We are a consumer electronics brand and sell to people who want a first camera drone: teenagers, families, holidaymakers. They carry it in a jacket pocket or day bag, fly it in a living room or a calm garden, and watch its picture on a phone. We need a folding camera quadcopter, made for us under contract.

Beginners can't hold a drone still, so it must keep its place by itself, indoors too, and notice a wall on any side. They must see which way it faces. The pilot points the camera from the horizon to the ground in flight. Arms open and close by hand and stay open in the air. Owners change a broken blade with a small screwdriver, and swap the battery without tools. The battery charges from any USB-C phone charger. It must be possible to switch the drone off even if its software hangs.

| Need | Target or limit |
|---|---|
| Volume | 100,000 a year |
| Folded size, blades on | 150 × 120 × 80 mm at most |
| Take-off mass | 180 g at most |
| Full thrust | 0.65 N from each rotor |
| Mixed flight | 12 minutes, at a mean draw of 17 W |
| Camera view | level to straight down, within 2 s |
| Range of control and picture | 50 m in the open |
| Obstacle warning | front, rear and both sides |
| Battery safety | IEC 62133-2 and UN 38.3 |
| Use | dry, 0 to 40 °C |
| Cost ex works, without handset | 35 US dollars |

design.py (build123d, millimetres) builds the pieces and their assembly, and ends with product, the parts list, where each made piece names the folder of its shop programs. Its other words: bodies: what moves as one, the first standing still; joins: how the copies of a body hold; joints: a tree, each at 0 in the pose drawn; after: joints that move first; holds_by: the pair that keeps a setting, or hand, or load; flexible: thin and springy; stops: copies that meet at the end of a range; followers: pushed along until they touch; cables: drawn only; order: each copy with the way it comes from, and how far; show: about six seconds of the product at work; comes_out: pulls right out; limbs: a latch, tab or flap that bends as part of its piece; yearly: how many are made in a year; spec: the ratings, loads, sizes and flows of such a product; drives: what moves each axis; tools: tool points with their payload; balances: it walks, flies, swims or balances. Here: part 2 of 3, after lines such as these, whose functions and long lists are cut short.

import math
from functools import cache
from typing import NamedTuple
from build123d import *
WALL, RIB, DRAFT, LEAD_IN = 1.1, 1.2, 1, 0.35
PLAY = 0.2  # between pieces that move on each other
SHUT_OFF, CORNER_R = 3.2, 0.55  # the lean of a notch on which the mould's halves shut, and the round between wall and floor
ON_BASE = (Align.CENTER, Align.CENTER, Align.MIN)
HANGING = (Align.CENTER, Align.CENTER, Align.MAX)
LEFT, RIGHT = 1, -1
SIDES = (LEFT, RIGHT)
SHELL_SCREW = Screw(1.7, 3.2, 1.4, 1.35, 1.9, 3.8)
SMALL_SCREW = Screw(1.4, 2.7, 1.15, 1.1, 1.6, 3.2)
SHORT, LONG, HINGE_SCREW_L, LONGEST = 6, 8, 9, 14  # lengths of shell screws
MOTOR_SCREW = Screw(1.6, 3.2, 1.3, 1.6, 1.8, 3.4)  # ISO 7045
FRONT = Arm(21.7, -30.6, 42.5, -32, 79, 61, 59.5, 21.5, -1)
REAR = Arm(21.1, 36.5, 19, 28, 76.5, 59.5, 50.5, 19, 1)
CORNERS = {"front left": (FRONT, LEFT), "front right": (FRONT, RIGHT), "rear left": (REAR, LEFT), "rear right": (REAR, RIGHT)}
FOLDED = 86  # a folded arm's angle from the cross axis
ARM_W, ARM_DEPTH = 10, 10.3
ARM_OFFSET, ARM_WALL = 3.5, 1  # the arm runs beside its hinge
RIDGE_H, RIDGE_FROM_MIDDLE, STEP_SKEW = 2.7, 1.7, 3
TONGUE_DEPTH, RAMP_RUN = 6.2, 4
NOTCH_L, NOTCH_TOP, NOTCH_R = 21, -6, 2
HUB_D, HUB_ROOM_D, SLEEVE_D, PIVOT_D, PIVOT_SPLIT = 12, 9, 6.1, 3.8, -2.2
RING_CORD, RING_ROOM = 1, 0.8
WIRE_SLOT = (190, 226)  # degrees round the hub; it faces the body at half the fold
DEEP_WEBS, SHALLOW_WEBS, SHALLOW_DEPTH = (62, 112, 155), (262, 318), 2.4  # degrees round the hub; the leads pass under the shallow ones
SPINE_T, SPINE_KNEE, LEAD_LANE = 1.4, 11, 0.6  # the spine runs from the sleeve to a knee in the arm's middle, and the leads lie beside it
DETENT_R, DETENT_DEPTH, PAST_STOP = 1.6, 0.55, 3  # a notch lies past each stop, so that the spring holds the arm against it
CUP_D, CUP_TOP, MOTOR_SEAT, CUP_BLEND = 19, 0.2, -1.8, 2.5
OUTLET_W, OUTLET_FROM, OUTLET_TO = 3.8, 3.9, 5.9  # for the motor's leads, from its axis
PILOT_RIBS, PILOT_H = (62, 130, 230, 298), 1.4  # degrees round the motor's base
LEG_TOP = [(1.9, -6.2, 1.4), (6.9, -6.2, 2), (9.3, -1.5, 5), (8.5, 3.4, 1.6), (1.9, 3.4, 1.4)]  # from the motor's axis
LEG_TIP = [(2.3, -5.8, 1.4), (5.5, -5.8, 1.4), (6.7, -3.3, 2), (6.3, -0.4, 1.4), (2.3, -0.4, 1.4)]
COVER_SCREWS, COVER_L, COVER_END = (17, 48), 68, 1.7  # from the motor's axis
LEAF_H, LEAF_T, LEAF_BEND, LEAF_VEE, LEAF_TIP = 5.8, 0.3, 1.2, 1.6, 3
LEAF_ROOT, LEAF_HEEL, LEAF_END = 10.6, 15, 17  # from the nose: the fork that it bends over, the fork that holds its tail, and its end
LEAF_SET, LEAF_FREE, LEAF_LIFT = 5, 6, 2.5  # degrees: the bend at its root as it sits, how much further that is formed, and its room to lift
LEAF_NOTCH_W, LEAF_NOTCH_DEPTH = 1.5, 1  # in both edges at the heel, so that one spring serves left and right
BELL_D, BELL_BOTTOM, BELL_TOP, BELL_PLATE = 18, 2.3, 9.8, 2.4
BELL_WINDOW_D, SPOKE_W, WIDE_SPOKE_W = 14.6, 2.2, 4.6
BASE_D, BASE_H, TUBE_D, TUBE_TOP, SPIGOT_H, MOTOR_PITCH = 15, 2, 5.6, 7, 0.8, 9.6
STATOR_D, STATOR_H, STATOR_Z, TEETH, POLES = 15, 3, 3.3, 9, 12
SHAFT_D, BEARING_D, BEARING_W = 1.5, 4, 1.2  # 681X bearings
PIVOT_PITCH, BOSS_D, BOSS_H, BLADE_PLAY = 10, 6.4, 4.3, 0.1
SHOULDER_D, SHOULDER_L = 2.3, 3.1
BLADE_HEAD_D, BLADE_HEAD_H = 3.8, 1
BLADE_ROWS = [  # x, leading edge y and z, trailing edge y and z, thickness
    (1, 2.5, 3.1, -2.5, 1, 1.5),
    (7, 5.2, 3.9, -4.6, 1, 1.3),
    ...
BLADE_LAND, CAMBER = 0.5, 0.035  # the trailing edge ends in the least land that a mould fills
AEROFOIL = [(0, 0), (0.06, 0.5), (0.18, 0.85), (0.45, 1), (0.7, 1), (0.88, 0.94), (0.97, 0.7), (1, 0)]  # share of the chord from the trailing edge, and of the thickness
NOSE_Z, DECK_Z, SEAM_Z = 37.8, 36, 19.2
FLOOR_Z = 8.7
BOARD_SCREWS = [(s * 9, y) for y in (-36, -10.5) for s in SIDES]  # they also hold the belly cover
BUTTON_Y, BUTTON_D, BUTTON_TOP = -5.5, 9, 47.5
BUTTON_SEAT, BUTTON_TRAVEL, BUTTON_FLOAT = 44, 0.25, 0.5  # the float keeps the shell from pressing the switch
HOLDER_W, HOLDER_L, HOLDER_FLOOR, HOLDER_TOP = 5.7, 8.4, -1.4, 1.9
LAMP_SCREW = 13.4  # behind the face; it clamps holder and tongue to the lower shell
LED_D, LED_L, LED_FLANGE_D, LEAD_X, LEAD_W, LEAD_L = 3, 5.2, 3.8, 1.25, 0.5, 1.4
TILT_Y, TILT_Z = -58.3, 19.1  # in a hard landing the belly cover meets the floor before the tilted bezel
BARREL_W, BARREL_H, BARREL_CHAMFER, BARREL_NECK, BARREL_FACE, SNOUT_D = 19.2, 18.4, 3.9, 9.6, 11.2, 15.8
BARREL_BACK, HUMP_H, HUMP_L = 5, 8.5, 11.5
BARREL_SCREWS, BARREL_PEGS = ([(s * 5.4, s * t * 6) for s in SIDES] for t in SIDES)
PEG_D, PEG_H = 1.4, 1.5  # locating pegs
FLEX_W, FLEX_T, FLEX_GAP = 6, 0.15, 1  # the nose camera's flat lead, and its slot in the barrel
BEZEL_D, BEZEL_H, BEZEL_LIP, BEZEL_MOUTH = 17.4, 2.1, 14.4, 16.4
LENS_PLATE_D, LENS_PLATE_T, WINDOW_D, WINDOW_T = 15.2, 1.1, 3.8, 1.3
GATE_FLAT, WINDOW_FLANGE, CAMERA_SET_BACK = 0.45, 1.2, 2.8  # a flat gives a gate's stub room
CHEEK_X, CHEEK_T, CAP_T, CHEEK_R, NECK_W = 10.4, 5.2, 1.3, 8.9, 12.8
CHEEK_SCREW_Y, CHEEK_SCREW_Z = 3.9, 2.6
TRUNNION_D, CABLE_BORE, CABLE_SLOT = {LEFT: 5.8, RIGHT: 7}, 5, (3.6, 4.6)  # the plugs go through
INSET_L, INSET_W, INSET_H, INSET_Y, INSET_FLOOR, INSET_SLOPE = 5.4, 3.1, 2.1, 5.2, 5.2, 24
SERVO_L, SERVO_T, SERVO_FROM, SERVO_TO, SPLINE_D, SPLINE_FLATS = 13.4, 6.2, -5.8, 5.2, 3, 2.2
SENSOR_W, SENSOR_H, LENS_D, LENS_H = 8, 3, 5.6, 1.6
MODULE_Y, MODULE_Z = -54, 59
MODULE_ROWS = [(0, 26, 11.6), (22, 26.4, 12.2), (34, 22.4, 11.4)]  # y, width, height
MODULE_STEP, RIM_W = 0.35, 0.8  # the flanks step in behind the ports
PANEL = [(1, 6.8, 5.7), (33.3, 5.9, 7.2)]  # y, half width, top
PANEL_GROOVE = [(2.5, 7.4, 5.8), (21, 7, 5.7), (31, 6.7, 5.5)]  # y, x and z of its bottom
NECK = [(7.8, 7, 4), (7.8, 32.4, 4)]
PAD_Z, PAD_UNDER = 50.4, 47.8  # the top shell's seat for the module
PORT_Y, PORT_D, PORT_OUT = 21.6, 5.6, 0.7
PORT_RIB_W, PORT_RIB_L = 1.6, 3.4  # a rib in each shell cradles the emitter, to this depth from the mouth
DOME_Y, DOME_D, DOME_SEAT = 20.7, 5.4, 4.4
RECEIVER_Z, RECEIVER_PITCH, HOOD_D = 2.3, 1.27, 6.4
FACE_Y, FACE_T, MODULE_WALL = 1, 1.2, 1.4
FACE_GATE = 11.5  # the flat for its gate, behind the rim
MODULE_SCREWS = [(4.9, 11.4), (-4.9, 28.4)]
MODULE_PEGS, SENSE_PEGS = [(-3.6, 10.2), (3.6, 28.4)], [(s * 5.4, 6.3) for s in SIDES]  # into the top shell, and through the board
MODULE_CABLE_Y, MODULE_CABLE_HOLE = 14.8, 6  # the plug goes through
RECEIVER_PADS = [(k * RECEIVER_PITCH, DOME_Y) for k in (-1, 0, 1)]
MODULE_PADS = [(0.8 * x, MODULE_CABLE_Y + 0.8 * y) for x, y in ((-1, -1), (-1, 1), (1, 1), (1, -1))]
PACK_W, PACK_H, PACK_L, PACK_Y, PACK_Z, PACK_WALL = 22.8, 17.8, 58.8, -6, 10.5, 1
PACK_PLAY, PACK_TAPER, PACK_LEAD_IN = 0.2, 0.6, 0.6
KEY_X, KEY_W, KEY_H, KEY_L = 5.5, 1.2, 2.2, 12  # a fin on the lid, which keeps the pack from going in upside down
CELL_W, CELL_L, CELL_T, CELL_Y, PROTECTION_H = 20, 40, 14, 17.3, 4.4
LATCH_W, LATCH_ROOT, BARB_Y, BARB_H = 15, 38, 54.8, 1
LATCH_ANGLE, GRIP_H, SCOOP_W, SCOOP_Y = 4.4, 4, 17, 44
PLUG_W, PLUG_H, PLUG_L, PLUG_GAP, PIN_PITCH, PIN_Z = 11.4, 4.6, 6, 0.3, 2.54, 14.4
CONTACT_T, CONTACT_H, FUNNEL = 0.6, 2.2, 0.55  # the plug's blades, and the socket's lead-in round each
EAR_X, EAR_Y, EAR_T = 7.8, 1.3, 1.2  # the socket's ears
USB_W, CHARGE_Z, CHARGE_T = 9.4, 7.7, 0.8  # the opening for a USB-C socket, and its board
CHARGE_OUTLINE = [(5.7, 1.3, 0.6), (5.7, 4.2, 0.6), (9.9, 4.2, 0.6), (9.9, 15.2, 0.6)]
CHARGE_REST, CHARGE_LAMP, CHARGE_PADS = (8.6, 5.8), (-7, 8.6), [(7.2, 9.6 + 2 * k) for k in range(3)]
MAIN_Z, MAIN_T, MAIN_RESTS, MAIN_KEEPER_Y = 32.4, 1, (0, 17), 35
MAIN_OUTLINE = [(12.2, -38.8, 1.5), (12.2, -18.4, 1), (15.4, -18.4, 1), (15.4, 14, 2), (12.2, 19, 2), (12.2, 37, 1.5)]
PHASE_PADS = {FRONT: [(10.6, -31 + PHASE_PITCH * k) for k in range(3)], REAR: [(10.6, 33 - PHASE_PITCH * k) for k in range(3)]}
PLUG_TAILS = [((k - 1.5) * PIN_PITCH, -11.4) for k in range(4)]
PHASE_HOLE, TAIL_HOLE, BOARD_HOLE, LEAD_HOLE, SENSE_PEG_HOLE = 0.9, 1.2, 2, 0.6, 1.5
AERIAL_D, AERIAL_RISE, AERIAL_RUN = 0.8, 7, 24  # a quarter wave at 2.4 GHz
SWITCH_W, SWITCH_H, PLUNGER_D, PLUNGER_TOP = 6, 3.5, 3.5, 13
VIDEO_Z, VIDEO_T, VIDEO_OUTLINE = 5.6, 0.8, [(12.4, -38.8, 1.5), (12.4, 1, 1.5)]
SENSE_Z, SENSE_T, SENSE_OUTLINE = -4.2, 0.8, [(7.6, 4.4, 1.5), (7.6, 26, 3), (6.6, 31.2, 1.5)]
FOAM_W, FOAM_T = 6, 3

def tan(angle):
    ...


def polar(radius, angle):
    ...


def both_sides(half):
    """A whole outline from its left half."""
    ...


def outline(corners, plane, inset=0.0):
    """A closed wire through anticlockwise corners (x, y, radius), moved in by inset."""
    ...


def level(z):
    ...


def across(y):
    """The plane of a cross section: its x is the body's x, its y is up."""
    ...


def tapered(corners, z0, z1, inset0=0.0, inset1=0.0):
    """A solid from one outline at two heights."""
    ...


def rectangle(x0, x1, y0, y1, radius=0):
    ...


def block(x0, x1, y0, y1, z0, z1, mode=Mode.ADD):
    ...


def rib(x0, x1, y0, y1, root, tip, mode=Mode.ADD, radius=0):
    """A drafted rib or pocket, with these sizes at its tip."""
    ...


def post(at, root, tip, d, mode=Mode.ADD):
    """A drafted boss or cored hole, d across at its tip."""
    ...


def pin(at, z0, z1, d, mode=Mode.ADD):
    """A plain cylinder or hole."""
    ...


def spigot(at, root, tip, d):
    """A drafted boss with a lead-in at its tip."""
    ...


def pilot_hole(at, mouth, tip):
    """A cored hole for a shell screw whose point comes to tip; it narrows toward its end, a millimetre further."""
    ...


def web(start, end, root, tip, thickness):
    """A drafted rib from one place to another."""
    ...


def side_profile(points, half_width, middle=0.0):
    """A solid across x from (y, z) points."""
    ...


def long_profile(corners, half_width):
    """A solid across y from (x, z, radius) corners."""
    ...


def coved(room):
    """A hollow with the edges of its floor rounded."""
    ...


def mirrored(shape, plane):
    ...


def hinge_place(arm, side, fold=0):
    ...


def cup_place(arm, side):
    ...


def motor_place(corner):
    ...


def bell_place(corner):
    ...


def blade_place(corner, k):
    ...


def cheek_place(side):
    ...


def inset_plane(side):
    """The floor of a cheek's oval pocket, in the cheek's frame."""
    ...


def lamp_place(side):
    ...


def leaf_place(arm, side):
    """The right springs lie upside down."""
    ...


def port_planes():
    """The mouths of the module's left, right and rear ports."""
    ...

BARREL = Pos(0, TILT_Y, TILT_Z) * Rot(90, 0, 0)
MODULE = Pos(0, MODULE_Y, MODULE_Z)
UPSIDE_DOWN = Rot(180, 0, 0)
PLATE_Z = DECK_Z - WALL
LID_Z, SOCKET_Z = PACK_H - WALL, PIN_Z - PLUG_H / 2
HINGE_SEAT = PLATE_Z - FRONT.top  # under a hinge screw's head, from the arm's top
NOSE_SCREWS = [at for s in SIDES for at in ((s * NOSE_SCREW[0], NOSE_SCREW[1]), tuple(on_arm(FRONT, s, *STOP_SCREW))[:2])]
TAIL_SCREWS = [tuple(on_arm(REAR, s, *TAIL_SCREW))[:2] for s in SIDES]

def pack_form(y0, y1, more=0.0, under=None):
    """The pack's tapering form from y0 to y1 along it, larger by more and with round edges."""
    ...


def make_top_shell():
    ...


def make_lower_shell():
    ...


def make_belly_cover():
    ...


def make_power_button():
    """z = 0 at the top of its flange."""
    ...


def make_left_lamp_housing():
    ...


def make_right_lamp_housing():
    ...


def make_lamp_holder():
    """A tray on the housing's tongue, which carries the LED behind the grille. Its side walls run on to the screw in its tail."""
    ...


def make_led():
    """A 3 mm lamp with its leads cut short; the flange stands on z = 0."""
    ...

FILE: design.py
# ---------------------------------------------------------------- Arms

def tongue_plan(end):
    outer, inner = ARM_OFFSET + ARM_W / 2, ARM_OFFSET - ARM_W / 2
    return [(2.9, -5.1, 0), (9.5, inner, 6), (end, inner, 0), (end, outer, 0), (3, outer, 2), (-2.9, 5.1, 0)]


def cup_blend(arm):
    """The flare between the arm's sides and its cup."""
    half = [(-14, ARM_W / 2 - 0.15, 0), (-9.4, ARM_W / 2 + 0.05, CUP_BLEND), (-5.6, ARM_W / 2 + 2.4, 0)]
    return [(arm.length + x, ARM_OFFSET + s * y, r) for s, row in ((-1, half), (1, half[::-1])) for x, y, r in row]


def arm_roof(arm, inset):
    """The ridged top of an arm, which ends in a slanting step."""
    start, half = arm.length - arm.step + 2.5 * inset, ARM_W / 2 - inset
    corners = [(STEP_SKEW / 2, ARM_OFFSET - half, -inset), (-STEP_SKEW / 2, ARM_OFFSET + half, -inset), (1.6, ARM_OFFSET - RIDGE_FROM_MIDDLE, RIDGE_H - 1.2 * inset)]
    end = arm.length - (CUP_D / 2 + inset if inset else 5)
    return Solid.make_loft([Wire.make_polygon([(start + x, y, z) for x, y, z in corners]), Wire.make_polygon([(end, y, z) for x, y, z in corners])], ruled=True)


def arm_cutouts(arm):
    """What is open under an arm: below its tongue, and the long notch."""
    ramp, notch, low = arm.length - arm.ramp, arm.length - arm.notch, -ARM_DEPTH - RAMP_RUN
    tongue = [(-30, low, 0), (ramp + RAMP_RUN, low, 0), (ramp - RAMP_RUN, -TONGUE_DEPTH, 0), (-30, -TONGUE_DEPTH, 0)]
    gap = [(notch - NOTCH_L - 0.3, low, 0), (notch + 0.3, low, 0), (notch - 0.2, NOTCH_TOP, NOTCH_R), (notch - NOTCH_L + 0.2, NOTCH_TOP, NOTCH_R)]
    return [long_profile(tongue, 40), long_profile(gap, 40)]


def arm_room(arm, inset):
    """An arm's channel with the hollows of hub and cup, inset from the outside."""
    cup, low = (arm.length, ARM_OFFSET), -ARM_DEPTH - 1
    with BuildPart() as room:
        add(tapered(tongue_plan(arm.length - CUP_D / 2), low, -inset, inset + (low + inset) * tan(DRAFT), inset))
        add(arm_roof(arm, inset))
        post((0, 0), low, -inset, HUB_D - (HUB_D - HUB_ROOM_D + 0.1) * inset / ARM_WALL)
        deck_under = MOTOR_SEAT - WALL * inset / ARM_WALL
        post(cup, low, deck_under, CUP_D - 2 * inset)
        rib(arm.length - CUP_D, arm.length, ARM_OFFSET - ARM_W / 2 + inset + 0.1, ARM_OFFSET + ARM_W / 2 - inset - 0.1, low, deck_under)
    return room.part


def leg(arm, inset):
    """The leg under a front cup; with an inset, its hollow, which is open to the top."""
    at = Pos(arm.length, ARM_OFFSET)
    rows = [(LEG_TIP, -arm.top + 1.5 * inset, 0), (LEG_TOP, -ARM_DEPTH, 0), (LEG_TOP, MOTOR_SEAT + (0.1 if inset else -0.2), -0.15)]
    return at * Solid.make_loft([outline(corners, level(z), inset + more) for corners, z, more in rows], ruled=True)


@cache
def make_arm(arm):
    """The hand that lies on the +y side of its hinge."""
    cup = (arm.length, ARM_OFFSET)
    deep, knee = NOTCH_TOP + ARM_WALL, (SPINE_KNEE, ARM_OFFSET)
    with BuildPart() as bosses:
        # Webs tie the sleeve to the hub's walls; a spine runs on to the cover's first boss, and a cross web backs the stop
        for angles, tip in ((DEEP_WEBS, deep), (SHALLOW_WEBS, -SHALLOW_DEPTH)):
            for angle in angles:
                web(polar(SLEEVE_D / 2 - 0.4, angle), polar(HUB_D, angle), 0, tip, ARM_WALL)
        web((SLEEVE_D / 2 - 0.6, 0.5), knee, 0, deep, SPINE_T)
        web((SPINE_KNEE - 0.3, ARM_OFFSET), (arm.length - COVER_SCREWS[-1], ARM_OFFSET), RIDGE_H, deep, ARM_WALL - 0.1)
        web((SPINE_KNEE - 0.6, ARM_OFFSET - 0.2), (SPINE_KNEE - 0.6, ARM_W), 0, deep, ARM_WALL)
        for x in COVER_SCREWS:
            post((arm.length - x, ARM_OFFSET), RIDGE_H, deep, SMALL_SCREW.boss)
            pin((arm.length - x, ARM_OFFSET), NOTCH_TOP, -0.2, SMALL_SCREW.pilot, Mode.SUBTRACT)
        add(arm_room(arm, ARM_WALL / 2), mode=Mode.INTERSECT)
    with BuildPart() as link:
        add(tapered(tongue_plan(arm.length), -ARM_DEPTH, 0, -ARM_DEPTH * tan(DRAFT)))
        add(arm_roof(arm, 0))
        post((0, 0), -ARM_DEPTH, 0, HUB_D - 0.2)
        post(cup, -ARM_DEPTH, CUP_TOP, CUP_D)
        add(tapered(cup_blend(arm), -ARM_DEPTH, 0, -ARM_DEPTH * tan(DRAFT)))
        add(arm_room(arm, ARM_WALL), mode=Mode.SUBTRACT)
        add(arm_cutouts(arm), mode=Mode.SUBTRACT)
        post(cup, RIDGE_H + 1, CUP_TOP, BELL_D + 0.8, Mode.SUBTRACT)
        post(cup, CUP_TOP, MOTOR_SEAT, CUP_D - 2 * ARM_WALL - 0.1, Mode.SUBTRACT)
        if arm is FRONT:
            add(leg(arm, 0))
            add(leg(arm, ARM_WALL), mode=Mode.SUBTRACT)
        # Motor seat: pilot, screws and the way for the leads
        under = MOTOR_SEAT - WALL
        pin(cup, under - 0.3, MOTOR_SEAT, TUBE_D - 1.8, Mode.SUBTRACT)
        for side in SIDES:
            pin((arm.length, ARM_OFFSET + side * MOTOR_PITCH / 2), under, MOTOR_SEAT, MOTOR_SCREW.clear, Mode.SUBTRACT)
        block(arm.length - OUTLET_TO, arm.length - OUTLET_FROM, ARM_OFFSET - OUTLET_W / 2, ARM_OFFSET + OUTLET_W / 2, under, MOTOR_SEAT, Mode.SUBTRACT)
        # Ribs centre the motor's base, and a key in its lead notch clocks it
        for angle in PILOT_RIBS:
            web(*(Vector(cup) + Vector(polar(radius, angle)) for radius in (BASE_D / 2 + 0.08, CUP_D / 2 - 0.6)), MOTOR_SEAT - 0.1, MOTOR_SEAT + PILOT_H, RIB)
        web((arm.length - OUTLET_TO - 0.1, ARM_OFFSET), (arm.length - CUP_D / 2 + 0.6, ARM_OFFSET), MOTOR_SEAT - 0.1, MOTOR_SEAT + PILOT_H, OUTLET_W - 0.2)
        add(bosses.part)
        # Hub: sleeve, wire slot and a detent notch for each end of the fold
        post((0, 0), -ARM_WALL / 2, -TONGUE_DEPTH, SLEEVE_D)
        post((0, 0), 0, -TONGUE_DEPTH, PIVOT_D + PLAY, Mode.SUBTRACT)
        with BuildSketch():
            SlotArc(Edge.make_circle((SLEEVE_D + HUB_ROOM_D) / 4, start_angle=WIRE_SLOT[0], end_angle=WIRE_SLOT[1]), (HUB_ROOM_D - SLEEVE_D) / 2 - 0.3)
        extrude(amount=-ARM_WALL, mode=Mode.SUBTRACT)
        for angle in (180 - abs(arm.angle) - PAST_STOP, 180 + FOLDED + PAST_STOP):
            post(polar(HUB_D / 2 - DETENT_DEPTH + DETENT_R, angle), 0, -TONGUE_DEPTH, 2 * DETENT_R, Mode.SUBTRACT)
    return link.part


def make_front_right_arm():
    return make_arm(FRONT)


def make_front_left_arm():
    return mirrored(make_arm(FRONT), Plane.XZ)


def make_rear_left_arm():
    return make_arm(REAR)


def make_rear_right_arm():
    return mirrored(make_arm(REAR), Plane.XZ)


def make_arm_cover():
    """From the motor's axis; it closes the wire channel and hides the motor's screws."""
    with BuildPart() as cover:
        with BuildSketch():
            Circle(CUP_D / 2 - ARM_WALL - PLAY)
            with Locations((-COVER_L, 0)):
                Rectangle(COVER_L, ARM_W - 2 * ARM_WALL - 2 * PLAY, align=(Align.MIN, Align.CENTER))
            with Locations((COVER_END, 0)):
                Rectangle(CUP_D, CUP_D, align=(Align.MIN, Align.CENTER), mode=Mode.SUBTRACT)
        extrude(amount=ARM_WALL)
        for x in COVER_SCREWS:
            pin((-x, 0), 0, ARM_WALL, SMALL_SCREW.clear, Mode.SUBTRACT)
    return cover.part


def leaf_outline(tip, heel, end):
    """A detent spring from its face, with these three places along it. Its notches straddle the fork at the heel."""
    edge, corner, half = LEAF_H / 2, LEAF_T / 2, LEAF_NOTCH_W / 2
    lower = [(end, -edge), (heel - half, -edge), (heel - half, LEAF_NOTCH_DEPTH - edge), (heel + half, LEAF_NOTCH_DEPTH - edge), (heel + half, -edge), (tip, -edge)]
    return [(x, y, corner) for x, y in lower] + [(x, -y, corner) for x, y in reversed(lower)]


def make_detent_spring():
    """A steel leaf along y, drawn as it sits, its face on x = 0; its nose drops into the hub's notches."""
    middle, tail = -LEAF_T / 2, LEAF_END + 1
    line = [(middle + (tail - LEAF_ROOT) * tan(LEAF_SET), -tail), (middle, -LEAF_ROOT), (middle, -LEAF_VEE), (middle + LEAF_VEE, 0), (middle, LEAF_VEE), (middle, LEAF_TIP + 1)]
    with BuildPart() as spring:
        with BuildSketch():
            with BuildLine():
                FilletPolyline(*line, radius=LEAF_BEND + LEAF_T / 2)
            trace(line_width=LEAF_T)
        extrude(amount=LEAF_H, both=True)
        add(long_profile(leaf_outline(LEAF_TIP, -LEAF_HEEL, -LEAF_END), LEAF_H).rotate(Axis.Z, 90), mode=Mode.INTERSECT)
    return spring.part


def make_hinge_ring():
    """Squeezed between the top shell and a hub, it takes the rattle out of the arm."""
    with BuildPart() as ring:
        Torus((PIVOT_D + RING_CORD) / 2, RING_CORD / 2)
    return ring.part


# ---------------------------------------------------------------- Rotors

def make_motor_base():
    with BuildPart() as base:
        pin((0, 0), 0, BASE_H, BASE_D)
        pin((0, 0), BASE_H, TUBE_TOP, TUBE_D)
        pin((0, 0), 0, TUBE_TOP, BEARING_D - 1, Mode.SUBTRACT)
        pin((0, 0), 0, SPIGOT_H + BEARING_W, BEARING_D, Mode.SUBTRACT)
        pin((0, 0), TUBE_TOP - BEARING_W, TUBE_TOP, BEARING_D, Mode.SUBTRACT)
        for side in SIDES:
            pin((0, side * MOTOR_PITCH / 2), 0, BASE_H, MOTOR_SCREW.d, Mode.SUBTRACT)
        block(-BASE_D, -OUTLET_FROM, -OUTLET_W / 2, OUTLET_W / 2, 0, BASE_H, Mode.SUBTRACT)
    return base.part


def make_motor_bearing():
    with BuildPart() as bearing:
        pin((0, 0), 0, BEARING_W, BEARING_D)
        pin((0, 0), 0, BEARING_W, SHAFT_D + 0.04, Mode.SUBTRACT)
    return bearing.part


def make_motor_stator():
    with BuildPart() as stator:
        with BuildSketch(level(STATOR_Z)):
            Circle(STATOR_D / 2)
            Circle(STATOR_D / 2 - 0.6, mode=Mode.SUBTRACT)
            with PolarLocations(STATOR_D / 2, TEETH, start_angle=180 / TEETH):
                Rectangle(2, 1.2, mode=Mode.SUBTRACT)
            Circle(TUBE_D / 2 + 0.9)
            with PolarLocations(5.2, TEETH):
                Rectangle(3.8, 1.1)
            Circle(TUBE_D / 2, mode=Mode.SUBTRACT)
        extrude(amount=STATOR_H)
    return stator.part


def make_motor_windings():
    """Nine coils and the ring of wire that joins them."""
    with BuildPart() as windings:
        for k in range(TEETH):
            with BuildSketch(Plane(Vector(*polar(3.8, 360 * k / TEETH), STATOR_Z + STATOR_H / 2), x_dir=(0, 0, 1), z_dir=(*polar(1, 360 * k / TEETH), 0))):
                RectangleRounded(STATOR_H + 1.6, 2.6, 1)
                Rectangle(STATOR_H, 1.1, mode=Mode.SUBTRACT)
            extrude(amount=2.9)
        with BuildSketch(level(STATOR_Z - 0.7)):
            Circle(4.4)
            Circle(3.6, mode=Mode.SUBTRACT)
        extrude(amount=0.5)
    return windings.part


def make_motor_bell():
    plate = BELL_TOP - BELL_PLATE
    with BuildPart() as bell:
        pin((0, 0), BELL_BOTTOM, BELL_TOP, BELL_D)
        chamfer(bell.edges().sort_by(Axis.Z)[-1], 0.6)
        pin((0, 0), BELL_BOTTOM, plate, BELL_D - 1, Mode.SUBTRACT)
        with BuildSketch(level(plate)) as windows:
            Circle(BELL_WINDOW_D / 2)
            Rectangle(BELL_D, WIDE_SPOKE_W, mode=Mode.SUBTRACT)
            Rectangle(SPOKE_W, BELL_D, mode=Mode.SUBTRACT)
            fillet(windows.vertices(), 0.6)
        extrude(amount=BELL_PLATE, mode=Mode.SUBTRACT)
        for side in SIDES:
            pin((side * PIVOT_PITCH / 2, 0), plate, BELL_TOP, MOTOR_SCREW.d, Mode.SUBTRACT)
        # The pressed-in shaft, with its shoulder and retaining ring
        pin((0, 0), -0.4, BELL_TOP + 0.15, SHAFT_D)
        pin((0, 0), TUBE_TOP + 0.05, plate, SHAFT_D + 0.8)
        pin((0, 0), SPIGOT_H - 0.45, SPIGOT_H - 0.05, SHAFT_D + 1.4)
    return bell.part


def make_motor_magnets():
    with BuildPart() as magnets:
        with BuildSketch(level(STATOR_Z - 0.3)):
            Circle(BELL_D / 2 - 0.5)
            Circle(STATOR_D / 2 + 0.15, mode=Mode.SUBTRACT)
            with PolarLocations(STATOR_D / 2 + 0.3, POLES):
                Rectangle(1.1, 0.6, mode=Mode.SUBTRACT)
        extrude(amount=STATOR_H + 0.6)
    return magnets.part


def camber_line(row, lift=0.0):
    """Points from a blade's trailing edge to its leading edge: lift 1 is the upper face, -1 the lower."""
    x, lead_y, lead_z, trail_y, trail_z, thickness = row
    points = []
    for share, full in AEROFOIL:
        z = trail_z + (lead_z - trail_z) * share + 4 * CAMBER * (lead_y - trail_y) * share * (1 - share)
        land = BLADE_LAND * (share < 0.5)
        points.append(Vector(x, trail_y + (lead_y - trail_y) * share, z + lift * (land + (thickness - land) * full) / 2))
    return points


def blade_section(row):
    """An aerofoil with a round nose."""
    faces = [camber_line(row, lift) for lift in (1, -1)]
    curves = [Edge.make_spline(points, [points[1] - points[0], Vector(0, 0.1, -lift)]) for points, lift in zip(faces, (1, -1))]
    return Wire([*curves, Edge.make_line(faces[1][0], faces[0][0])])


@cache
def make_anticlockwise_blade():
    tip = BLADE_ROWS[-1]
    with BuildPart() as blade:
        add(Solid.make_loft([blade_section(row) for row in BLADE_ROWS]))
        # Rounded corners at the tip
        add(tapered([(0, -15, 0), (tip[0] - 12.8, -15, 0), (tip[0] - 0.2, tip[3] + 0.6, 1.5), (tip[0] - 0.2, tip[1] - 0.5, 1.5), (tip[0] - 12.8, 15, 0), (0, 15, 0)], -5, 8), mode=Mode.INTERSECT)
        with BuildPart() as boss:
            pin((0, 0), BLADE_PLAY, BOSS_H, BOSS_D)
            fillet(boss.edges().sort_by(Axis.Z)[-1], 0.3)
        pin((0, 0), 0, BOSS_H, SHOULDER_D + PLAY, Mode.SUBTRACT)
        pin((0, 0), SHOULDER_L - BLADE_PLAY, BOSS_H + 1, BLADE_HEAD_D + 0.8, Mode.SUBTRACT)
    return blade.part


def make_clockwise_blade():
    return mirrored(make_anticlockwise_blade(), Plane.XZ)


def cross_recess(top, span):
    for turn in (0, 90):
        add(long_profile([(-span / 6, top - span / 3, 0), (span / 6, top - span / 3, 0), (span / 2, top, 0), (-span / 2, top, 0)], span / 10).rotate(Axis.Z, turn), mode=Mode.SUBTRACT)


def make_blade_screw():
    """z = 0 where the shoulder bottoms on the bell."""
    with BuildPart() as screw:
        pin((0, 0), SHOULDER_L, SHOULDER_L + BLADE_HEAD_H, BLADE_HEAD_D)
        fillet(screw.edges().sort_by(Axis.Z)[-1], 0.4)
        pin((0, 0), 0, SHOULDER_L, SHOULDER_D)
        pin((0, 0), -BELL_PLATE, 0, MOTOR_SCREW.d)
        cross_recess(SHOULDER_L + BLADE_HEAD_H, 2.4)
    return screw.part

def make_screw(size, length):
    with BuildPart() as screw:
        pin((0, 0), 0, size.head_h, size.head_d)
        fillet(screw.edges().sort_by(Axis.Z)[-1], size.head_h / 2)
        pin((0, 0), -length, 0, size.d)
        if size is not MOTOR_SCREW:
            chamfer(screw.edges().sort_by(Axis.Z)[0], size.d / 3)
        cross_recess(size.head_h, size.d + 0.2)
    return screw.part


# ---------------------------------------------------------------- Camera

BARREL_OUTLINE = both_sides([(BARREL_W / 2 - BARREL_CHAMFER, -BARREL_H / 2, 0), (BARREL_W / 2, BARREL_CHAMFER - BARREL_H / 2, 0),
                             (BARREL_W / 2, BARREL_H / 2 - BARREL_CHAMFER, 0), (BARREL_W / 2 - BARREL_CHAMFER, BARREL_H / 2, 0)])


def barrel_section(z, inset):
    return outline(BARREL_OUTLINE, level(z), inset)


def barrel_front_form(inset):
    """Eight flat sides, and a short bevel that ends round under the bezel."""
    angles = [math.degrees(math.atan2(y, x)) for x, y, _ in BARREL_OUTLINE]
    snout = Wire([Edge.make_circle(SNOUT_D / 2 - inset / 2, level(BARREL_FACE - inset), start, end) for start, end in zip(angles, angles[1:] + angles[:1])])
    return Solid.make_loft([barrel_section(-inset, inset), barrel_section(BARREL_NECK - inset / 2, inset + 0.14), snout], ruled=True)


def barrel_rear_form(inset):
    with BuildPart() as form:
        add(Solid.make_loft([barrel_section(inset, inset), barrel_section(inset - BARREL_BACK, inset + 0.08)], ruled=True))
        add(tapered(rectangle(SERVO_FROM - WALL - 0.05, SERVO_TO + WALL + 0.05, -HUMP_H / 2, HUMP_H / 2, 1.5), -1, inset - HUMP_L, inset - 0.19, inset))
    return form.part


def trunnion_bores():
    return [Solid.make_cylinder((d + PLAY) / 2, BARREL_W, Plane((side * (BARREL_W / 2 - 2), 0, 0), z_dir=(side, 0, 0))) for side, d in TRUNNION_D.items()]


def flex_slot():
    """A notch in the rear half's underside, open to the joint, and on into its back wall."""
    half, low = FLEX_W / 2 + 0.3, -BARREL_H / 2
    return tapered(rectangle(-half, half, low - 1, low + WALL + FLEX_GAP), 0.5, -BARREL_BACK - 0.5, -(BARREL_BACK + 1) * tan(SHUT_OFF))


def make_barrel_front():
    half, seat = SENSOR_W / 2 + 0.1, BARREL_FACE - WALL
    with BuildPart() as bosses:
        for at in BARREL_SCREWS + BARREL_PEGS:
            post(at, BARREL_FACE, 0, SMALL_SCREW.boss + 0.4)
            pin(at, 0, 6.2, SMALL_SCREW.pilot if at in BARREL_SCREWS else PEG_D + 0.1, Mode.SUBTRACT)
        add(barrel_front_form(WALL / 2), mode=Mode.INTERSECT)
    with BuildPart() as front:
        add(barrel_front_form(0))
        add(barrel_front_form(WALL), mode=Mode.SUBTRACT)
        add(bosses.part)
        for side in SIDES:
            # Ribs guide the camera and hold the servo in its pocket
            rib(side * half, side * (half + RIB), -2.5, 2.5, seat + 0.1, SERVO_T / 2 + 0.1)
        post((0, 0), seat + 0.1, BARREL_FACE - CAMERA_SET_BACK, LENS_D + 2.4)
        pin((0, 0), 0, BARREL_FACE, LENS_D + 0.2, Mode.SUBTRACT)
        # A tongue closes the rear half's notch under the flat lead
        add(tapered(rectangle(-FLEX_W / 2 - 0.2, FLEX_W / 2 + 0.2, -BARREL_H / 2, WALL - BARREL_H / 2), 0, -BARREL_BACK, 0, 0.08))
        add(trunnion_bores(), mode=Mode.SUBTRACT)
    return front.part


def make_barrel_rear():
    with BuildPart() as rear:
        add(barrel_rear_form(0))
        add(barrel_rear_form(WALL), mode=Mode.SUBTRACT)
        for at in BARREL_SCREWS:
            post(at, WALL - BARREL_BACK - 0.1, 0, SMALL_SCREW.boss + 0.4)
            pin(at, -BARREL_BACK, 0, SMALL_SCREW.clear, Mode.SUBTRACT)
        for at in BARREL_PEGS:
            spigot(at, WALL - BARREL_BACK - 0.1, PEG_H, PEG_D)
        add([*trunnion_bores(), flex_slot()], mode=Mode.SUBTRACT)
    return rear.part


def make_bezel():
    """A shallow ring round the lens plate, with a lip over its edge."""
    bore, rim = LENS_PLATE_D / 2 + 0.1, BEZEL_D / 2
    with BuildPart() as bezel:
        with BuildSketch(Plane.XZ):
            Polygon((bore, 0), (rim, 0), (rim, BEZEL_H), (BEZEL_MOUTH / 2, BEZEL_H), (BEZEL_LIP / 2, LENS_PLATE_T + 0.5), (BEZEL_LIP / 2, LENS_PLATE_T), (bore, LENS_PLATE_T), align=None)
        revolve(axis=Axis.Z)
    return bezel.part


def make_lens_plate():
    with BuildPart() as plate:
        pin((0, 0), 0, LENS_PLATE_T, LENS_PLATE_D)
        pin((0, 0), 0, LENS_PLATE_T, WINDOW_D + 0.1, Mode.SUBTRACT)
        split(bisect_by=across(GATE_FLAT - LENS_PLATE_D / 2), keep=Keep.BOTTOM)  # under the bezel's lip
    return plate.part


def make_window():
    with BuildPart() as window:
        pin((0, 0), 0, WINDOW_T, WINDOW_D)
        # Its flange lies in the barrel's bore, between the camera's rim and the lens plate
        pin((0, 0), -WINDOW_FLANGE, 0, LENS_D)
        split(bisect_by=across(GATE_FLAT - LENS_D / 2), keep=Keep.BOTTOM)
    return window.part


def make_camera_module():
    """The lens points to +z from the housing's face at z = 0."""
    with BuildPart() as camera:
        Box(SENSOR_W, SENSOR_W, SENSOR_H, align=HANGING)
        pin((0, 0), 0, LENS_H, LENS_D)
        pin((0, 0), LENS_H - 0.3, LENS_H, 2.6, Mode.SUBTRACT)
    return camera.part


def make_servo_case():
    with BuildPart() as case:
        block(SERVO_FROM, SERVO_TO, -SERVO_T / 2, SERVO_T / 2, SERVO_T / 2 - SERVO_L, SERVO_T / 2)
        fillet(case.edges().filter_by(Axis.X), 0.6)
        with BuildSketch(Plane.YZ.offset(SERVO_TO)):
            Circle(2.6)
        extrude(amount=1.3)
        with BuildSketch(Plane.YZ.offset(SERVO_TO - 2)):
            Circle(SPLINE_D / 2 + 0.03)
        extrude(amount=4, mode=Mode.SUBTRACT)
    return case.part


def spline_section(more):
    with BuildSketch() as section:
        Circle(SPLINE_D / 2 + more)
        Rectangle(SPLINE_FLATS + 2 * more, 2 * SPLINE_D, mode=Mode.INTERSECT)
    return section.sketch


def make_servo_output():
    with BuildPart() as output:
        with BuildSketch(Plane.YZ.offset(SERVO_TO - 1.95)):
            Circle(SPLINE_D / 2)
        extrude(amount=3.6)
        extrude(Plane(origin=(SERVO_TO, 0, 0), x_dir=(0, 0, -1), z_dir=(1, 0, 0)) * spline_section(0), amount=CHEEK_X - SERVO_TO)
    return output.part


CHEEK_TOP = PLATE_Z - TILT_Z
CHEEK = both_sides([(CHEEK_R, -CHEEK_R, CHEEK_R - 0.1), (CHEEK_R, 3, 8), (NECK_W / 2, 6.8, 2), (NECK_W / 2, CHEEK_TOP, 0)])


def cheek_holes():
    """The pilot holes in a cheek's top."""
    return [Solid.make_cylinder(SMALL_SCREW.pilot / 2, 5.5, Plane((s * CHEEK_SCREW_Y, CHEEK_TOP + 1, CHEEK_SCREW_Z), z_dir=(0, -1, 0))) for s in SIDES]


def cheek_notch(more):
    """The cables are laid into it before the cap goes on."""
    return tapered(rectangle(-CABLE_SLOT[1] / 2 - more, CABLE_SLOT[1] / 2 + more, CHEEK_TOP - 2, CHEEK_TOP + 0.1), WALL - more, CHEEK_T + more, 0, -CHEEK_T * tan(SHUT_OFF))


def inset_pocket(side, height):
    return Solid.extrude(Face(Wire([Edge.make_ellipse(INSET_W / 2 + 0.05, INSET_L / 2 + 0.05, inset_plane(side))])), inset_plane(side).z_dir * height)


def make_cheek(side):
    """z points outward from the barrel, y up. The left one grips the servo's shaft; the cables pass through the right one."""
    lean = CHEEK_T * tan(DRAFT)
    with BuildPart() as cheek:
        add(tapered(CHEEK, 0, CHEEK_T, lean))
        # The seat has no draft, so that the screws draw the cheek up square and the barrel keeps its end play
        add(tapered(rectangle(-NECK_W / 2, NECK_W / 2, CHEEK_TOP - 1, CHEEK_TOP + 1), 0, CHEEK_T, lean))
        split(bisect_by=across(CHEEK_TOP), keep=Keep.TOP)
        with BuildPart(mode=Mode.SUBTRACT):
            add(coved(tapered(CHEEK, WALL, CHEEK_T, WALL + lean, WALL)))
            if side == RIGHT:
                add(cheek_notch(0))
            for s in SIDES:
                rib(s * (CHEEK_SCREW_Y - 1.7), s * NECK_W, CHEEK_TOP - 5.5, CHEEK_TOP + 1, 0, CHEEK_T, Mode.SUBTRACT)
            rib(side * (WALL - INSET_FLOOR), -side * NECK_W, INSET_Y - INSET_L / 2 - WALL, INSET_Y + INSET_L / 2 + WALL, 0, CHEEK_T, Mode.SUBTRACT)
        add([*cheek_holes(), inset_pocket(side, 6)], mode=Mode.SUBTRACT)
        # Thrust collar and trunnion
        pin((0, 0), BARREL_W / 2 - CHEEK_X + 0.15, 0, TRUNNION_D[side] + 2)
        if side == LEFT:
            spigot((0, 0), 0, SERVO_TO + 1.9 - CHEEK_X, TRUNNION_D[side] - 0.05)
            # The socket runs through, so that the collar takes the thrust and the servo's shaft none
            extrude(level(WALL) * spline_section(0.03), amount=-CHEEK_T, mode=Mode.SUBTRACT)
        else:
            spigot((0, 0), 0, BARREL_W / 2 - WALL - 0.4 - CHEEK_X, TRUNNION_D[side] - 0.02)
            pin((0, 0), -3, WALL, CABLE_BORE, Mode.SUBTRACT)
    return cheek.part


def make_left_cheek():
    return make_cheek(LEFT)


def make_right_cheek():
    return make_cheek(RIGHT)


def make_cheek_cap():
    with BuildPart() as cap:
        add(tapered(CHEEK, 0, CAP_T))
        split(bisect_by=across(CHEEK_TOP - PLAY), keep=Keep.TOP)  # only the cheek seats on the nose
        chamfer(cap.faces().sort_by(Axis.Z)[-1].edges(), 0.35)
        # A lip fits the cheek's round end, and a tab between its screw bosses clocks the cap
        lip = tapered(CHEEK, 0, -1, WALL + 0.08, WALL + 0.25) - tapered(CHEEK, 0, -1, 2 * WALL + 0.1, 2 * WALL + 0.1)
        add(lip & tapered(rectangle(-CHEEK_R, CHEEK_R, -CHEEK_R, INSET_Y - INSET_L / 2 - WALL - 0.3), 0, -1))
        tab = CHEEK_SCREW_Y - 1.7 - 0.08
        add(tapered(rectangle(-tab, tab, CHEEK_TOP - 5, CHEEK_TOP - 3.6), 0, -1, 0, 0.15))
    return cap.part


def make_cheek_inset():
    with BuildPart() as inset:
        with BuildSketch():
            Ellipse(INSET_W / 2, INSET_L / 2)
        extrude(amount=2 * INSET_H)
        front = Plane((0, 0, INSET_H), z_dir=(0, tan(INSET_SLOPE), 1))
        split(bisect_by=front, keep=Keep.BOTTOM)
        with Locations(front):
            Cone(1.1, 0.5, 0.4, align=ON_BASE)
    return inset.part


# ---------------------------------------------------------------- Obstacle module

def oval(y, width, height, inset):
    return outline(rectangle(-width / 2, width / 2, -height / 2, height / 2, height / 2 - 0.2), across(y), inset)


@cache
def module_form(inset):
    """Open at the front, where the face sits."""
    (_, *front), (y, width, height), rear = MODULE_ROWS
    step = MODULE_STEP * (inset == 0)
    rows = [(-1, *front), (y, width, height), *[(y + step, width - 2 * step, height - 2 * step)] * bool(step), rear]
    end, lean = rear[0] - 0.05 - inset, 10 * tan(DRAFT)
    with BuildPart() as form:
        add(Solid.make_loft([oval(*row, inset) for row in rows], ruled=True))
        add(side_profile([(-inset, 0), (lean, -10), (end - lean, -10), (end, 0), (end - lean, 10), (lean, 10)], 20), mode=Mode.INTERSECT)
        add(tapered(both_sides(NECK), PAD_Z - MODULE_Z + inset, -3, inset, inset - 0.3))
    return form.part


def port_bores():
    return [Solid.make_cylinder(LED_D / 2 + 0.05, PORT_RIB_L + 1, plane.offset(-PORT_RIB_L - 0.5)) for plane in port_planes()]


def port_rib(plane):
    """Upright behind a port, and drafted from the joint into both shells."""
    plan = rectangle(-PORT_RIB_W / 2, PORT_RIB_W / 2, -PORT_RIB_L, 0)
    upright = Solid.make_loft([outline(plan, level(z), -abs(z) * tan(DRAFT)) for z in (-6, 0, 6)], ruled=True)
    return Plane(plane.origin, x_dir=-plane.x_dir, z_dir=(0, 0, 1)) * upright & module_form(MODULE_WALL / 2)


@cache
def module_case():
    """Both shells as one."""
    with BuildPart() as case:
        add(module_form(0))
        sections = [outline(both_sides([(half + 0.5, 4.8, 0), (half, top, 0.4)]), across(y)) for y, half, top in PANEL]
        add(Solid.make_loft(sections, ruled=True))
        for side in SIDES:
            vees = [Wire.make_polygon([(side * x, y, z), (side * (x + 1.6), y, z + 0.7), (side * (x - 0.4), y, z + 1.6)]) for y, x, z in PANEL_GROOVE]
            add(Solid.make_loft(vees, ruled=True), mode=Mode.SUBTRACT)
        for plane in port_planes():
            with BuildPart() as port:
                add(Solid.make_cylinder(PORT_D / 2, PORT_OUT + 1.6, plane.offset(-PORT_OUT - 1.6)))
                fillet(port.edges().filter_by(GeomType.CIRCLE).sort_by_distance(plane.origin)[0], 0.3)
        add(module_form(MODULE_WALL), mode=Mode.SUBTRACT)
        add([port_rib(plane) for plane in port_planes()])
        add(port_bores(), mode=Mode.SUBTRACT)
        # The rim is bevelled inside
        add(Solid.make_loft([oval(y, *MODULE_ROWS[0][1:], inset) for y, inset in ((-0.1, RIM_W), (FACE_Y - 0.4, MODULE_WALL + 0.1))], ruled=True), mode=Mode.SUBTRACT)
        # Groove for the face
        add(Solid.make_loft([oval(y, *MODULE_ROWS[0][1:], MODULE_WALL - 0.4) for y in (FACE_Y - 0.05, FACE_Y + FACE_T + 0.05)], ruled=True), mode=Mode.SUBTRACT)
    return case.part


def make_module_top():
    with BuildPart() as top:
        add(module_case())
        split(bisect_by=Plane.XY, keep=Keep.TOP)
        for at in MODULE_SCREWS:
            post(at, 5.3, SENSE_Z + SENSE_T, SHELL_SCREW.boss - 0.2)
            pilot_hole(at, SENSE_Z + SENSE_T, PAD_UNDER + LONGEST - MODULE_Z)
        pin((0, DOME_Y), DOME_SEAT, 5.5, DOME_D + 2.6)
        pin((0, DOME_Y), 0, 9, DOME_D + 0.1, Mode.SUBTRACT)
    return top.part


def make_module_bottom():
    floor = PAD_Z - MODULE_Z
    with BuildPart() as bottom:
        add(module_case())
        split(bisect_by=Plane.XY, keep=Keep.BOTTOM)
        for at in MODULE_SCREWS:
            post(at, floor + 0.5, SENSE_Z, SHELL_SCREW.boss + 0.2)
            pin(at, floor, SENSE_Z, SHELL_SCREW.clear, Mode.SUBTRACT)
        for at in MODULE_PEGS:
            spigot(at, floor + 0.1, floor - PEG_H, PEG_D)
        for at in SENSE_PEGS:
            spigot(at, SENSE_Z - 0.5, SENSE_Z + PEG_H, SENSE_PEG_HOLE - 0.2)
        pin((0, MODULE_CABLE_Y), floor, floor + MODULE_WALL, MODULE_CABLE_HOLE, Mode.SUBTRACT)
    return bottom.part


def make_module_face():
    """z points forward from its back."""
    width, height = MODULE_ROWS[0][1:]
    with BuildPart() as face:
        add(tapered(rectangle(-width / 2, width / 2, -height / 2, height / 2, height / 2 - 0.2), 0, FACE_T, MODULE_WALL - 0.3, MODULE_WALL - 0.3))
        split(bisect_by=Plane.YZ.offset(FACE_GATE), keep=Keep.BOTTOM)
        pin((0, 0), FACE_T, FACE_T + 1.1, 5.4)
        pin((0, 0), -1.6, 0, LED_D + 2.4)
        post((0, 0), FACE_T + 1.1, -1.6, LED_D + 0.05, Mode.SUBTRACT)
    return face.part


def dome_hollow():
    """The receiver stands in it. Its face is frosted, and scatters light from all sides on to the receiver"""
    with BuildPart() as hollow:
        post((0, 0), -1, 3.8, DOME_D - 2.25)
        fillet(hollow.edges().sort_by(Axis.Z)[-1], DOME_D / 2 - 1.3)
    return hollow.part


def make_dome():
    """z = 0 on top of its flange."""
    with BuildPart() as dome:
        pin((0, 0), 0, 4.9, DOME_D)
        fillet(dome.edges().sort_by(Axis.Z)[-1], DOME_D / 2 - 0.2)
        pin((0, 0), -1, 0, DOME_D + 1.6)
        add(dome_hollow(), mode=Mode.SUBTRACT)
    return dome.part


def make_receiver():
    """A demodulating receiver in a round 3 mm case; its three legs go through the board."""
    with BuildPart() as receiver:
        pin((0, 0), 0, 1, LED_FLANGE_D)
        pin((0, 0), 1, LED_L, LED_D)
        fillet(receiver.edges().sort_by(Axis.Z)[-1], LED_D / 2 - 0.1)
        for x, _ in RECEIVER_PADS:
            pin((x, 0), SENSE_Z - 0.6 - RECEIVER_Z, 0, LEAD_W)
    return receiver.part


def make_receiver_hood():
    """A black tube from the board to the dome, which keeps the emitters' stray light off the receiver."""
    height = DOME_SEAT - 1.1 - SENSE_Z - SENSE_T
    with BuildPart() as hood:
        post((0, 0), 0, height, HOOD_D - 0.2)
        post((0, 0), 0, height, LED_FLANGE_D + 0.1, Mode.SUBTRACT)
    return hood.part


# ---------------------------------------------------------------- Battery

PACK_OUTLINE = both_sides([(PACK_W / 2, 0, 2.2), (PACK_W / 2 + PACK_L * tan(PACK_TAPER), PACK_L, 2.2)])


def case_notches():
    """For the power socket, the charging socket under it, and the latch."""
    top, front, tail = LID_Z + 1, (-1, PACK_WALL + 0.3), (PACK_L - 2, PACK_L + 1)
    notches = [(PLUG_W + 0.1, front, SOCKET_Z), (USB_W + 0.1, front, CHARGE_Z + CHARGE_T - 0.1), (LATCH_W + 2, tail, LID_Z - 1.8)]
    return [tapered(rectangle(-w / 2, w / 2, *ends), top, z, (z - top) * tan(SHUT_OFF)) for w, ends, z in notches]


def make_battery_case():
    lean, side_x = LID_Z * tan(DRAFT), PACK_W / 2 - PACK_WALL / 2
    (rest_x, rest_y), board_end = CHARGE_REST, CHARGE_OUTLINE[-1][1]
    with BuildPart() as case:
        add(tapered(PACK_OUTLINE, -1, LID_Z, lean + tan(DRAFT)))
        add(pack_form(-1, PACK_L + 1, 1, 0), mode=Mode.INTERSECT)
        add(side_profile([(-1, -1), (PACK_LEAD_IN + 1.2, -1), (-1, PACK_LEAD_IN + 1.2)], PACK_W), mode=Mode.SUBTRACT)
        add(coved(tapered(PACK_OUTLINE, PACK_WALL, LID_Z, PACK_WALL + lean, PACK_WALL)), mode=Mode.SUBTRACT)
        for side in SIDES:
            # Ribs behind the socket's ears; rests and a stop for the charging board
            rib(side * (PLUG_W / 2 + 0.4), side * side_x, EAR_Y + EAR_T + 0.15, EAR_Y + EAR_T + 1.25, PACK_WALL - 0.1, LID_Z - 1.2)
            rib(side * (rest_x - 0.6), side * (rest_x + 0.6), rest_y - 1, board_end + 0.5, PACK_WALL - 0.1, CHARGE_Z)
            rib(side * (rest_x - 0.3), side * side_x, board_end + 0.12, board_end + 1.2, PACK_WALL - 0.1, CHARGE_Z + 2)
        add(case_notches(), mode=Mode.SUBTRACT)
        # A finger pulls the pack by this lip while the thumb holds the latch down
        rib(-LATCH_W / 2, LATCH_W / 2, PACK_L - 0.4 - 1.4, PACK_L - 0.4, 0, -GRIP_H - PACK_L * tan(PACK_TAPER))
    return case.part


def make_battery_lid():
    top = PACK_H + BARB_Y * tan(PACK_TAPER)
    with BuildPart() as lid:
        add(tapered(PACK_OUTLINE, LID_Z, PACK_H + 1, 0, 0.03))
        split(bisect_by=Plane((0, 0, PACK_H), z_dir=(0, -tan(PACK_TAPER), 1)), keep=Keep.BOTTOM)
        add(side_profile([(-1, PACK_H + 1), (-1, PACK_H - PACK_LEAD_IN - 0.5), (2 * PACK_LEAD_IN + 2, PACK_H + 1)], PACK_W), mode=Mode.SUBTRACT)
        for side in SIDES:
            edge = PACK_W / 2 - PACK_WALL - 0.1
            web((side * (edge - RIB / 2), 2), (side * (edge - RIB / 2 + PACK_L * tan(PACK_TAPER)), PACK_L - 2), LID_Z + 0.1, LID_Z - 1, RIB)
            block(side * LATCH_W / 2, side * (LATCH_W / 2 + 1), LATCH_ROOT, PACK_L + 1, LID_Z, PACK_H + 1, Mode.SUBTRACT)
            # A post keeps the charging board on its rest
            post((side * CHARGE_REST[0], CHARGE_REST[1]), LID_Z + 0.1, CHARGE_Z + CHARGE_T + 0.05, 1.6)
        pin(CHARGE_LAMP, LID_Z, PACK_H + 1, 1.2, Mode.SUBTRACT)
        rib(KEY_X - KEY_W / 2, KEY_X + KEY_W / 2, 0.3, KEY_L, PACK_H - 0.6, PACK_H + KEY_H)
        # The latch's barb and thumb rib
        add(side_profile([(BARB_Y - 2.8, top - 0.1), (BARB_Y + 0.02, top - 0.1), (BARB_Y, top + BARB_H), (BARB_Y - 0.5, top + BARB_H)], LATCH_W / 2 - 1))
        rib(-LATCH_W / 2 + 0.5, LATCH_W / 2 - 0.5, PACK_L - 1.4, PACK_L - 0.2, top - 0.1, top + 1.2)
    return lid.part


def make_cell():
    with BuildPart() as cell:
        Box(CELL_W, CELL_L, CELL_T, align=(Align.CENTER, Align.MIN, Align.MIN))
        fillet(cell.edges(), 1.5)
    return cell.part


def make_cell_protection():
    with BuildPart() as protection:
        block(-8, 8, -2.4, 0, CELL_T - PROTECTION_H, CELL_T)
    return protection.part


def make_battery_socket():
    """Its mouth is at y = 0, its sprung contacts lie on z = 0, each behind a funnel."""
    with BuildPart() as socket:
        block(-PLUG_W / 2, PLUG_W / 2, 0, PLUG_L, -PLUG_H / 2, PLUG_H / 2)
        block(-EAR_X, EAR_X, EAR_Y, EAR_Y + EAR_T, -PLUG_H / 2, PLUG_H / 2)
        for x, _ in PLUG_TAILS:
            slot = rectangle(x - CONTACT_T / 2 - 0.03, x + CONTACT_T / 2 + 0.03, -CONTACT_H / 2 - PACK_PLAY, CONTACT_H / 2 + PACK_PLAY)
            add(Solid.make_loft([outline(slot, across(y), inset) for y, inset in ((0, -FUNNEL), (1.5, 0), (PLUG_L - 1, 0))], ruled=True), mode=Mode.SUBTRACT)
    return socket.part


def make_battery_plug():
    """Under the main board; in the battery's frame."""
    board, tail = MAIN_Z - PACK_Z, PLUG_TAILS[0][1] - PACK_Y
    with BuildPart() as plug:
        block(-PLUG_W / 2, PLUG_W / 2, tail - 2, -PLUG_GAP, SOCKET_Z, board)
        for x, _ in PLUG_TAILS:
            blade = rectangle(x - CONTACT_T / 2, x + CONTACT_T / 2, PIN_Z - CONTACT_H / 2, PIN_Z + CONTACT_H / 2)
            add(Solid.make_loft([outline(blade, across(y), inset) for y, inset in ((-PLUG_GAP, 0), (PLUG_L - 2.2, 0), (PLUG_L - 1.5, 0.2))], ruled=True))
            pin((x, tail), board, board + MAIN_T + 0.8, TAIL_HOLE - 0.1)
    return plug.part


# ---------------------------------------------------------------- Boards

def make_main_board():
    with BuildPart() as board:
        add(tapered(both_sides(MAIN_OUTLINE), 0, MAIN_T))
        for at in BOARD_SCREWS:
            pin(at, 0, MAIN_T, BOARD_HOLE, Mode.SUBTRACT)
        for at in PLUG_TAILS:
            pin(at, 0, MAIN_T, TAIL_HOLE, Mode.SUBTRACT)
        for arm, side in CORNERS.values():
            for x, y in PHASE_PADS[arm]:
                pin((side * x, y), 0, MAIN_T, PHASE_HOLE, Mode.SUBTRACT)
    return board.part


def make_video_board():
    with BuildPart() as board:
        add(tapered(both_sides(VIDEO_OUTLINE), 0, VIDEO_T))
        for at in BOARD_SCREWS:
            pin(at, 0, VIDEO_T, BOARD_HOLE, Mode.SUBTRACT)
    return board.part


def make_sensor_board():
    with BuildPart() as board:
        add(tapered(both_sides(SENSE_OUTLINE), 0, SENSE_T))
        for at in MODULE_SCREWS:
            pin(at, 0, SENSE_T, BOARD_HOLE, Mode.SUBTRACT)
        for at in SENSE_PEGS:
            pin(at, 0, SENSE_T, SENSE_PEG_HOLE, Mode.SUBTRACT)
        for at in MODULE_PADS + RECEIVER_PADS:
            pin(at, 0, SENSE_T, LEAD_HOLE, Mode.SUBTRACT)
    return board.part


def make_charging_board():
    with BuildPart() as board:
        add(tapered(both_sides(CHARGE_OUTLINE), 0, CHARGE_T))
        for at in CHARGE_PADS:
            pin(at, 0, CHARGE_T, LEAD_HOLE, Mode.SUBTRACT)
    return board.part


def make_switch_body():
    with BuildPart() as body:
        Box(SWITCH_W, SWITCH_W, SWITCH_H, align=ON_BASE)
        pin((0, 0), SWITCH_H - 1.5 - BUTTON_TRAVEL, SWITCH_H, PLUNGER_D + 0.1, Mode.SUBTRACT)
    return body.part


def make_switch_plunger():
    with BuildPart() as plunger:
        pin((0, 0), SWITCH_H - 1.5, PLUNGER_TOP, PLUNGER_D)
        chamfer(plunger.edges().sort_by(Axis.Z)[-1], 0.15)
    return plunger.part


def make_aerial():
    """A stiff wire that stands on its pad, and bends over toward +x."""
    with BuildPart() as aerial:
        with BuildLine(Plane.XZ):
            FilletPolyline((0, 0), (0, AERIAL_RISE), (AERIAL_RUN, AERIAL_RISE), radius=3)
        with BuildSketch():
            Circle(AERIAL_D / 2)
        sweep()
    return aerial.part


def make_barometer_pad():
    """Stuck under the top shell's tube; its bare underside lies on the sensor, which breathes through the foam."""
    with BuildPart() as pad:
        Box(FOAM_W, FOAM_W, FOAM_T, align=ON_BASE)
    return pad.part


# ---------------------------------------------------------------- Assembly

CLOCKWISE = ("front left", "rear right")
ANTICLOCKWISE = ("front right", "rear left")
SWITCH = Pos(0, BUTTON_Y, MAIN_Z + MAIN_T)
LAMP_LED_Z = HOLDER_FLOOR + LED_D / 2
LAMP_LED_Y = HOLDER_L + 1.05  # of the flange's back, behind the lamp's face
BEZEL = BARREL * Pos(0, 0, BARREL_FACE)
FACE = MODULE * Pos(0, FACE_Y + FACE_T, 0) * Rot(90, 0, 0)
EMITTERS = [FACE * Pos(0, 0, -2.6), *[MODULE * plane.location * Pos(0, 0, 0.4 - LED_L) for plane in port_planes()]]

if __name__ == "__main__":
    shell_screw, long_screw, longest_screw = (make_screw(SHELL_SCREW, length) for length in (SHORT, LONG, LONGEST))
    hinge_screw = make_screw(SHELL_SCREW, HINGE_SCREW_L)
    small_screw, barrel_screw, motor_screw = make_screw(SMALL_SCREW, 5), make_screw(SMALL_SCREW, 10), make_screw(MOTOR_SCREW, 3)
    base, stator, windings, bearing = make_motor_base(), make_motor_stator(), make_motor_windings(), make_motor_bearing()
    bell, magnets, blade_screw = make_motor_bell(), make_motor_magnets(), make_blade_screw()
    clockwise, anticlockwise = make_clockwise_blade(), make_anticlockwise_blade()
    cover, spring, holder, led, camera = make_arm_cover(), make_detent_spring(), make_lamp_holder(), make_led(), make_camera_module()
    cap, inset, aerial = make_cheek_cap(), make_cheek_inset(), make_aerial()
    ring, hinges = make_hinge_ring(), list(CORNERS.values())
    assembly = Compound(children=[
        make_lower_shell(),  # Lower shell-1
        make_top_shell(),  # Top shell-1
        make_belly_cover(),  # Belly cover-1
        Pos(0, BUTTON_Y, BUTTON_SEAT) * make_power_button(),  # Power button-1
        lamp_place(LEFT) * make_left_lamp_housing(),  # Left lamp housing-1
        lamp_place(RIGHT) * make_right_lamp_housing(),  # Right lamp housing-1
        *[lamp_place(s) * holder for s in SIDES],  # Lamp holder
        *[lamp_place(s) * Pos(0, LAMP_LED_Y, LAMP_LED_Z) * Rot(90, 0, 0) * led for s in SIDES],  # Head lamp
        *[lamp_place(s) * Pos(0, LAMP_SCREW, HOLDER_FLOOR) * small_screw for s in SIDES],  # Lamp screw
        hinge_place(FRONT, LEFT) * make_front_left_arm(),  # Front left arm-1
        hinge_place(FRONT, RIGHT) * make_front_right_arm(),  # Front right arm-1
        hinge_place(REAR, LEFT) * make_rear_left_arm(),  # Rear left arm-1
        hinge_place(REAR, RIGHT) * make_rear_right_arm(),  # Rear right arm-1
        *[cup_place(*h) * Pos(0, 0, NOTCH_TOP) * cover for h in hinges],  # Arm cover
        *[cup_place(*h) * Pos(-x, 0, NOTCH_TOP) * UPSIDE_DOWN * small_screw for h in hinges for x in COVER_SCREWS],  # Cover screw
        *[leaf_place(*h) * spring for h in hinges],  # Detent spring
        *[Pos(s * arm.x, arm.y, arm.top + RING_ROOM / 2) * ring for arm, s in hinges],  # Hinge ring
        *[Pos(s * arm.x, arm.y, arm.top + HINGE_SEAT) * UPSIDE_DOWN * hinge_screw for arm, s in hinges],  # Hinge screw
        *[Pos(*at, PLATE_Z) * UPSIDE_DOWN * shell_screw for at in NOSE_SCREWS],  # Nose screw
        *[Pos(*at, FLOOR_Z) * UPSIDE_DOWN * longest_screw for at in TAIL_SCREWS],  # Tail screw
        *[motor_place(c) * base for c in CORNERS],  # Motor base
        *[motor_place(c) * stator for c in CORNERS],  # Motor stator
        *[motor_place(c) * windings for c in CORNERS],  # Motor windings
        *[motor_place(c) * Pos(0, 0, z) * bearing for c in CORNERS for z in (SPIGOT_H, TUBE_TOP - BEARING_W)],  # Motor bearing
        *[bell_place(c) * bell for c in CORNERS],  # Motor bell
        *[bell_place(c) * magnets for c in CORNERS],  # Motor magnets
        *[motor_place(c) * Pos(0, s * MOTOR_PITCH / 2, -WALL) * UPSIDE_DOWN * motor_screw for c in CORNERS for s in SIDES],  # Motor screw
        *[blade_place(c, k) * clockwise for c in CLOCKWISE for k in (0, 1)],  # Clockwise blade
        *[blade_place(c, k) * anticlockwise for c in ANTICLOCKWISE for k in (0, 1)],  # Anticlockwise blade
        *[blade_place(c, k) * blade_screw for c in CORNERS for k in (0, 1)],  # Blade screw
        cheek_place(LEFT) * make_left_cheek(),  # Left cheek-1
        cheek_place(RIGHT) * make_right_cheek(),  # Right cheek-1
        *[cheek_place(s) * Pos(0, 0, CHEEK_T) * cap for s in SIDES],  # Cheek cap
        *[cheek_place(s) * inset_plane(s).location * inset for s in SIDES],  # Cheek inset
        *[Pos(s * (CHEEK_X + CHEEK_SCREW_Z), TILT_Y + t * CHEEK_SCREW_Y, DECK_Z) * small_screw for s in SIDES for t in SIDES],  # Cheek screw
        BARREL * make_barrel_front(),  # Barrel front-1
        BARREL * make_barrel_rear(),  # Barrel rear-1
        *[BARREL * Pos(*at, -BARREL_BACK) * UPSIDE_DOWN * barrel_screw for at in BARREL_SCREWS],  # Barrel screw
        BEZEL * make_bezel(),  # Bezel-1
        BEZEL * make_lens_plate(),  # Lens plate-1
        BEZEL * make_window(),  # Window-1
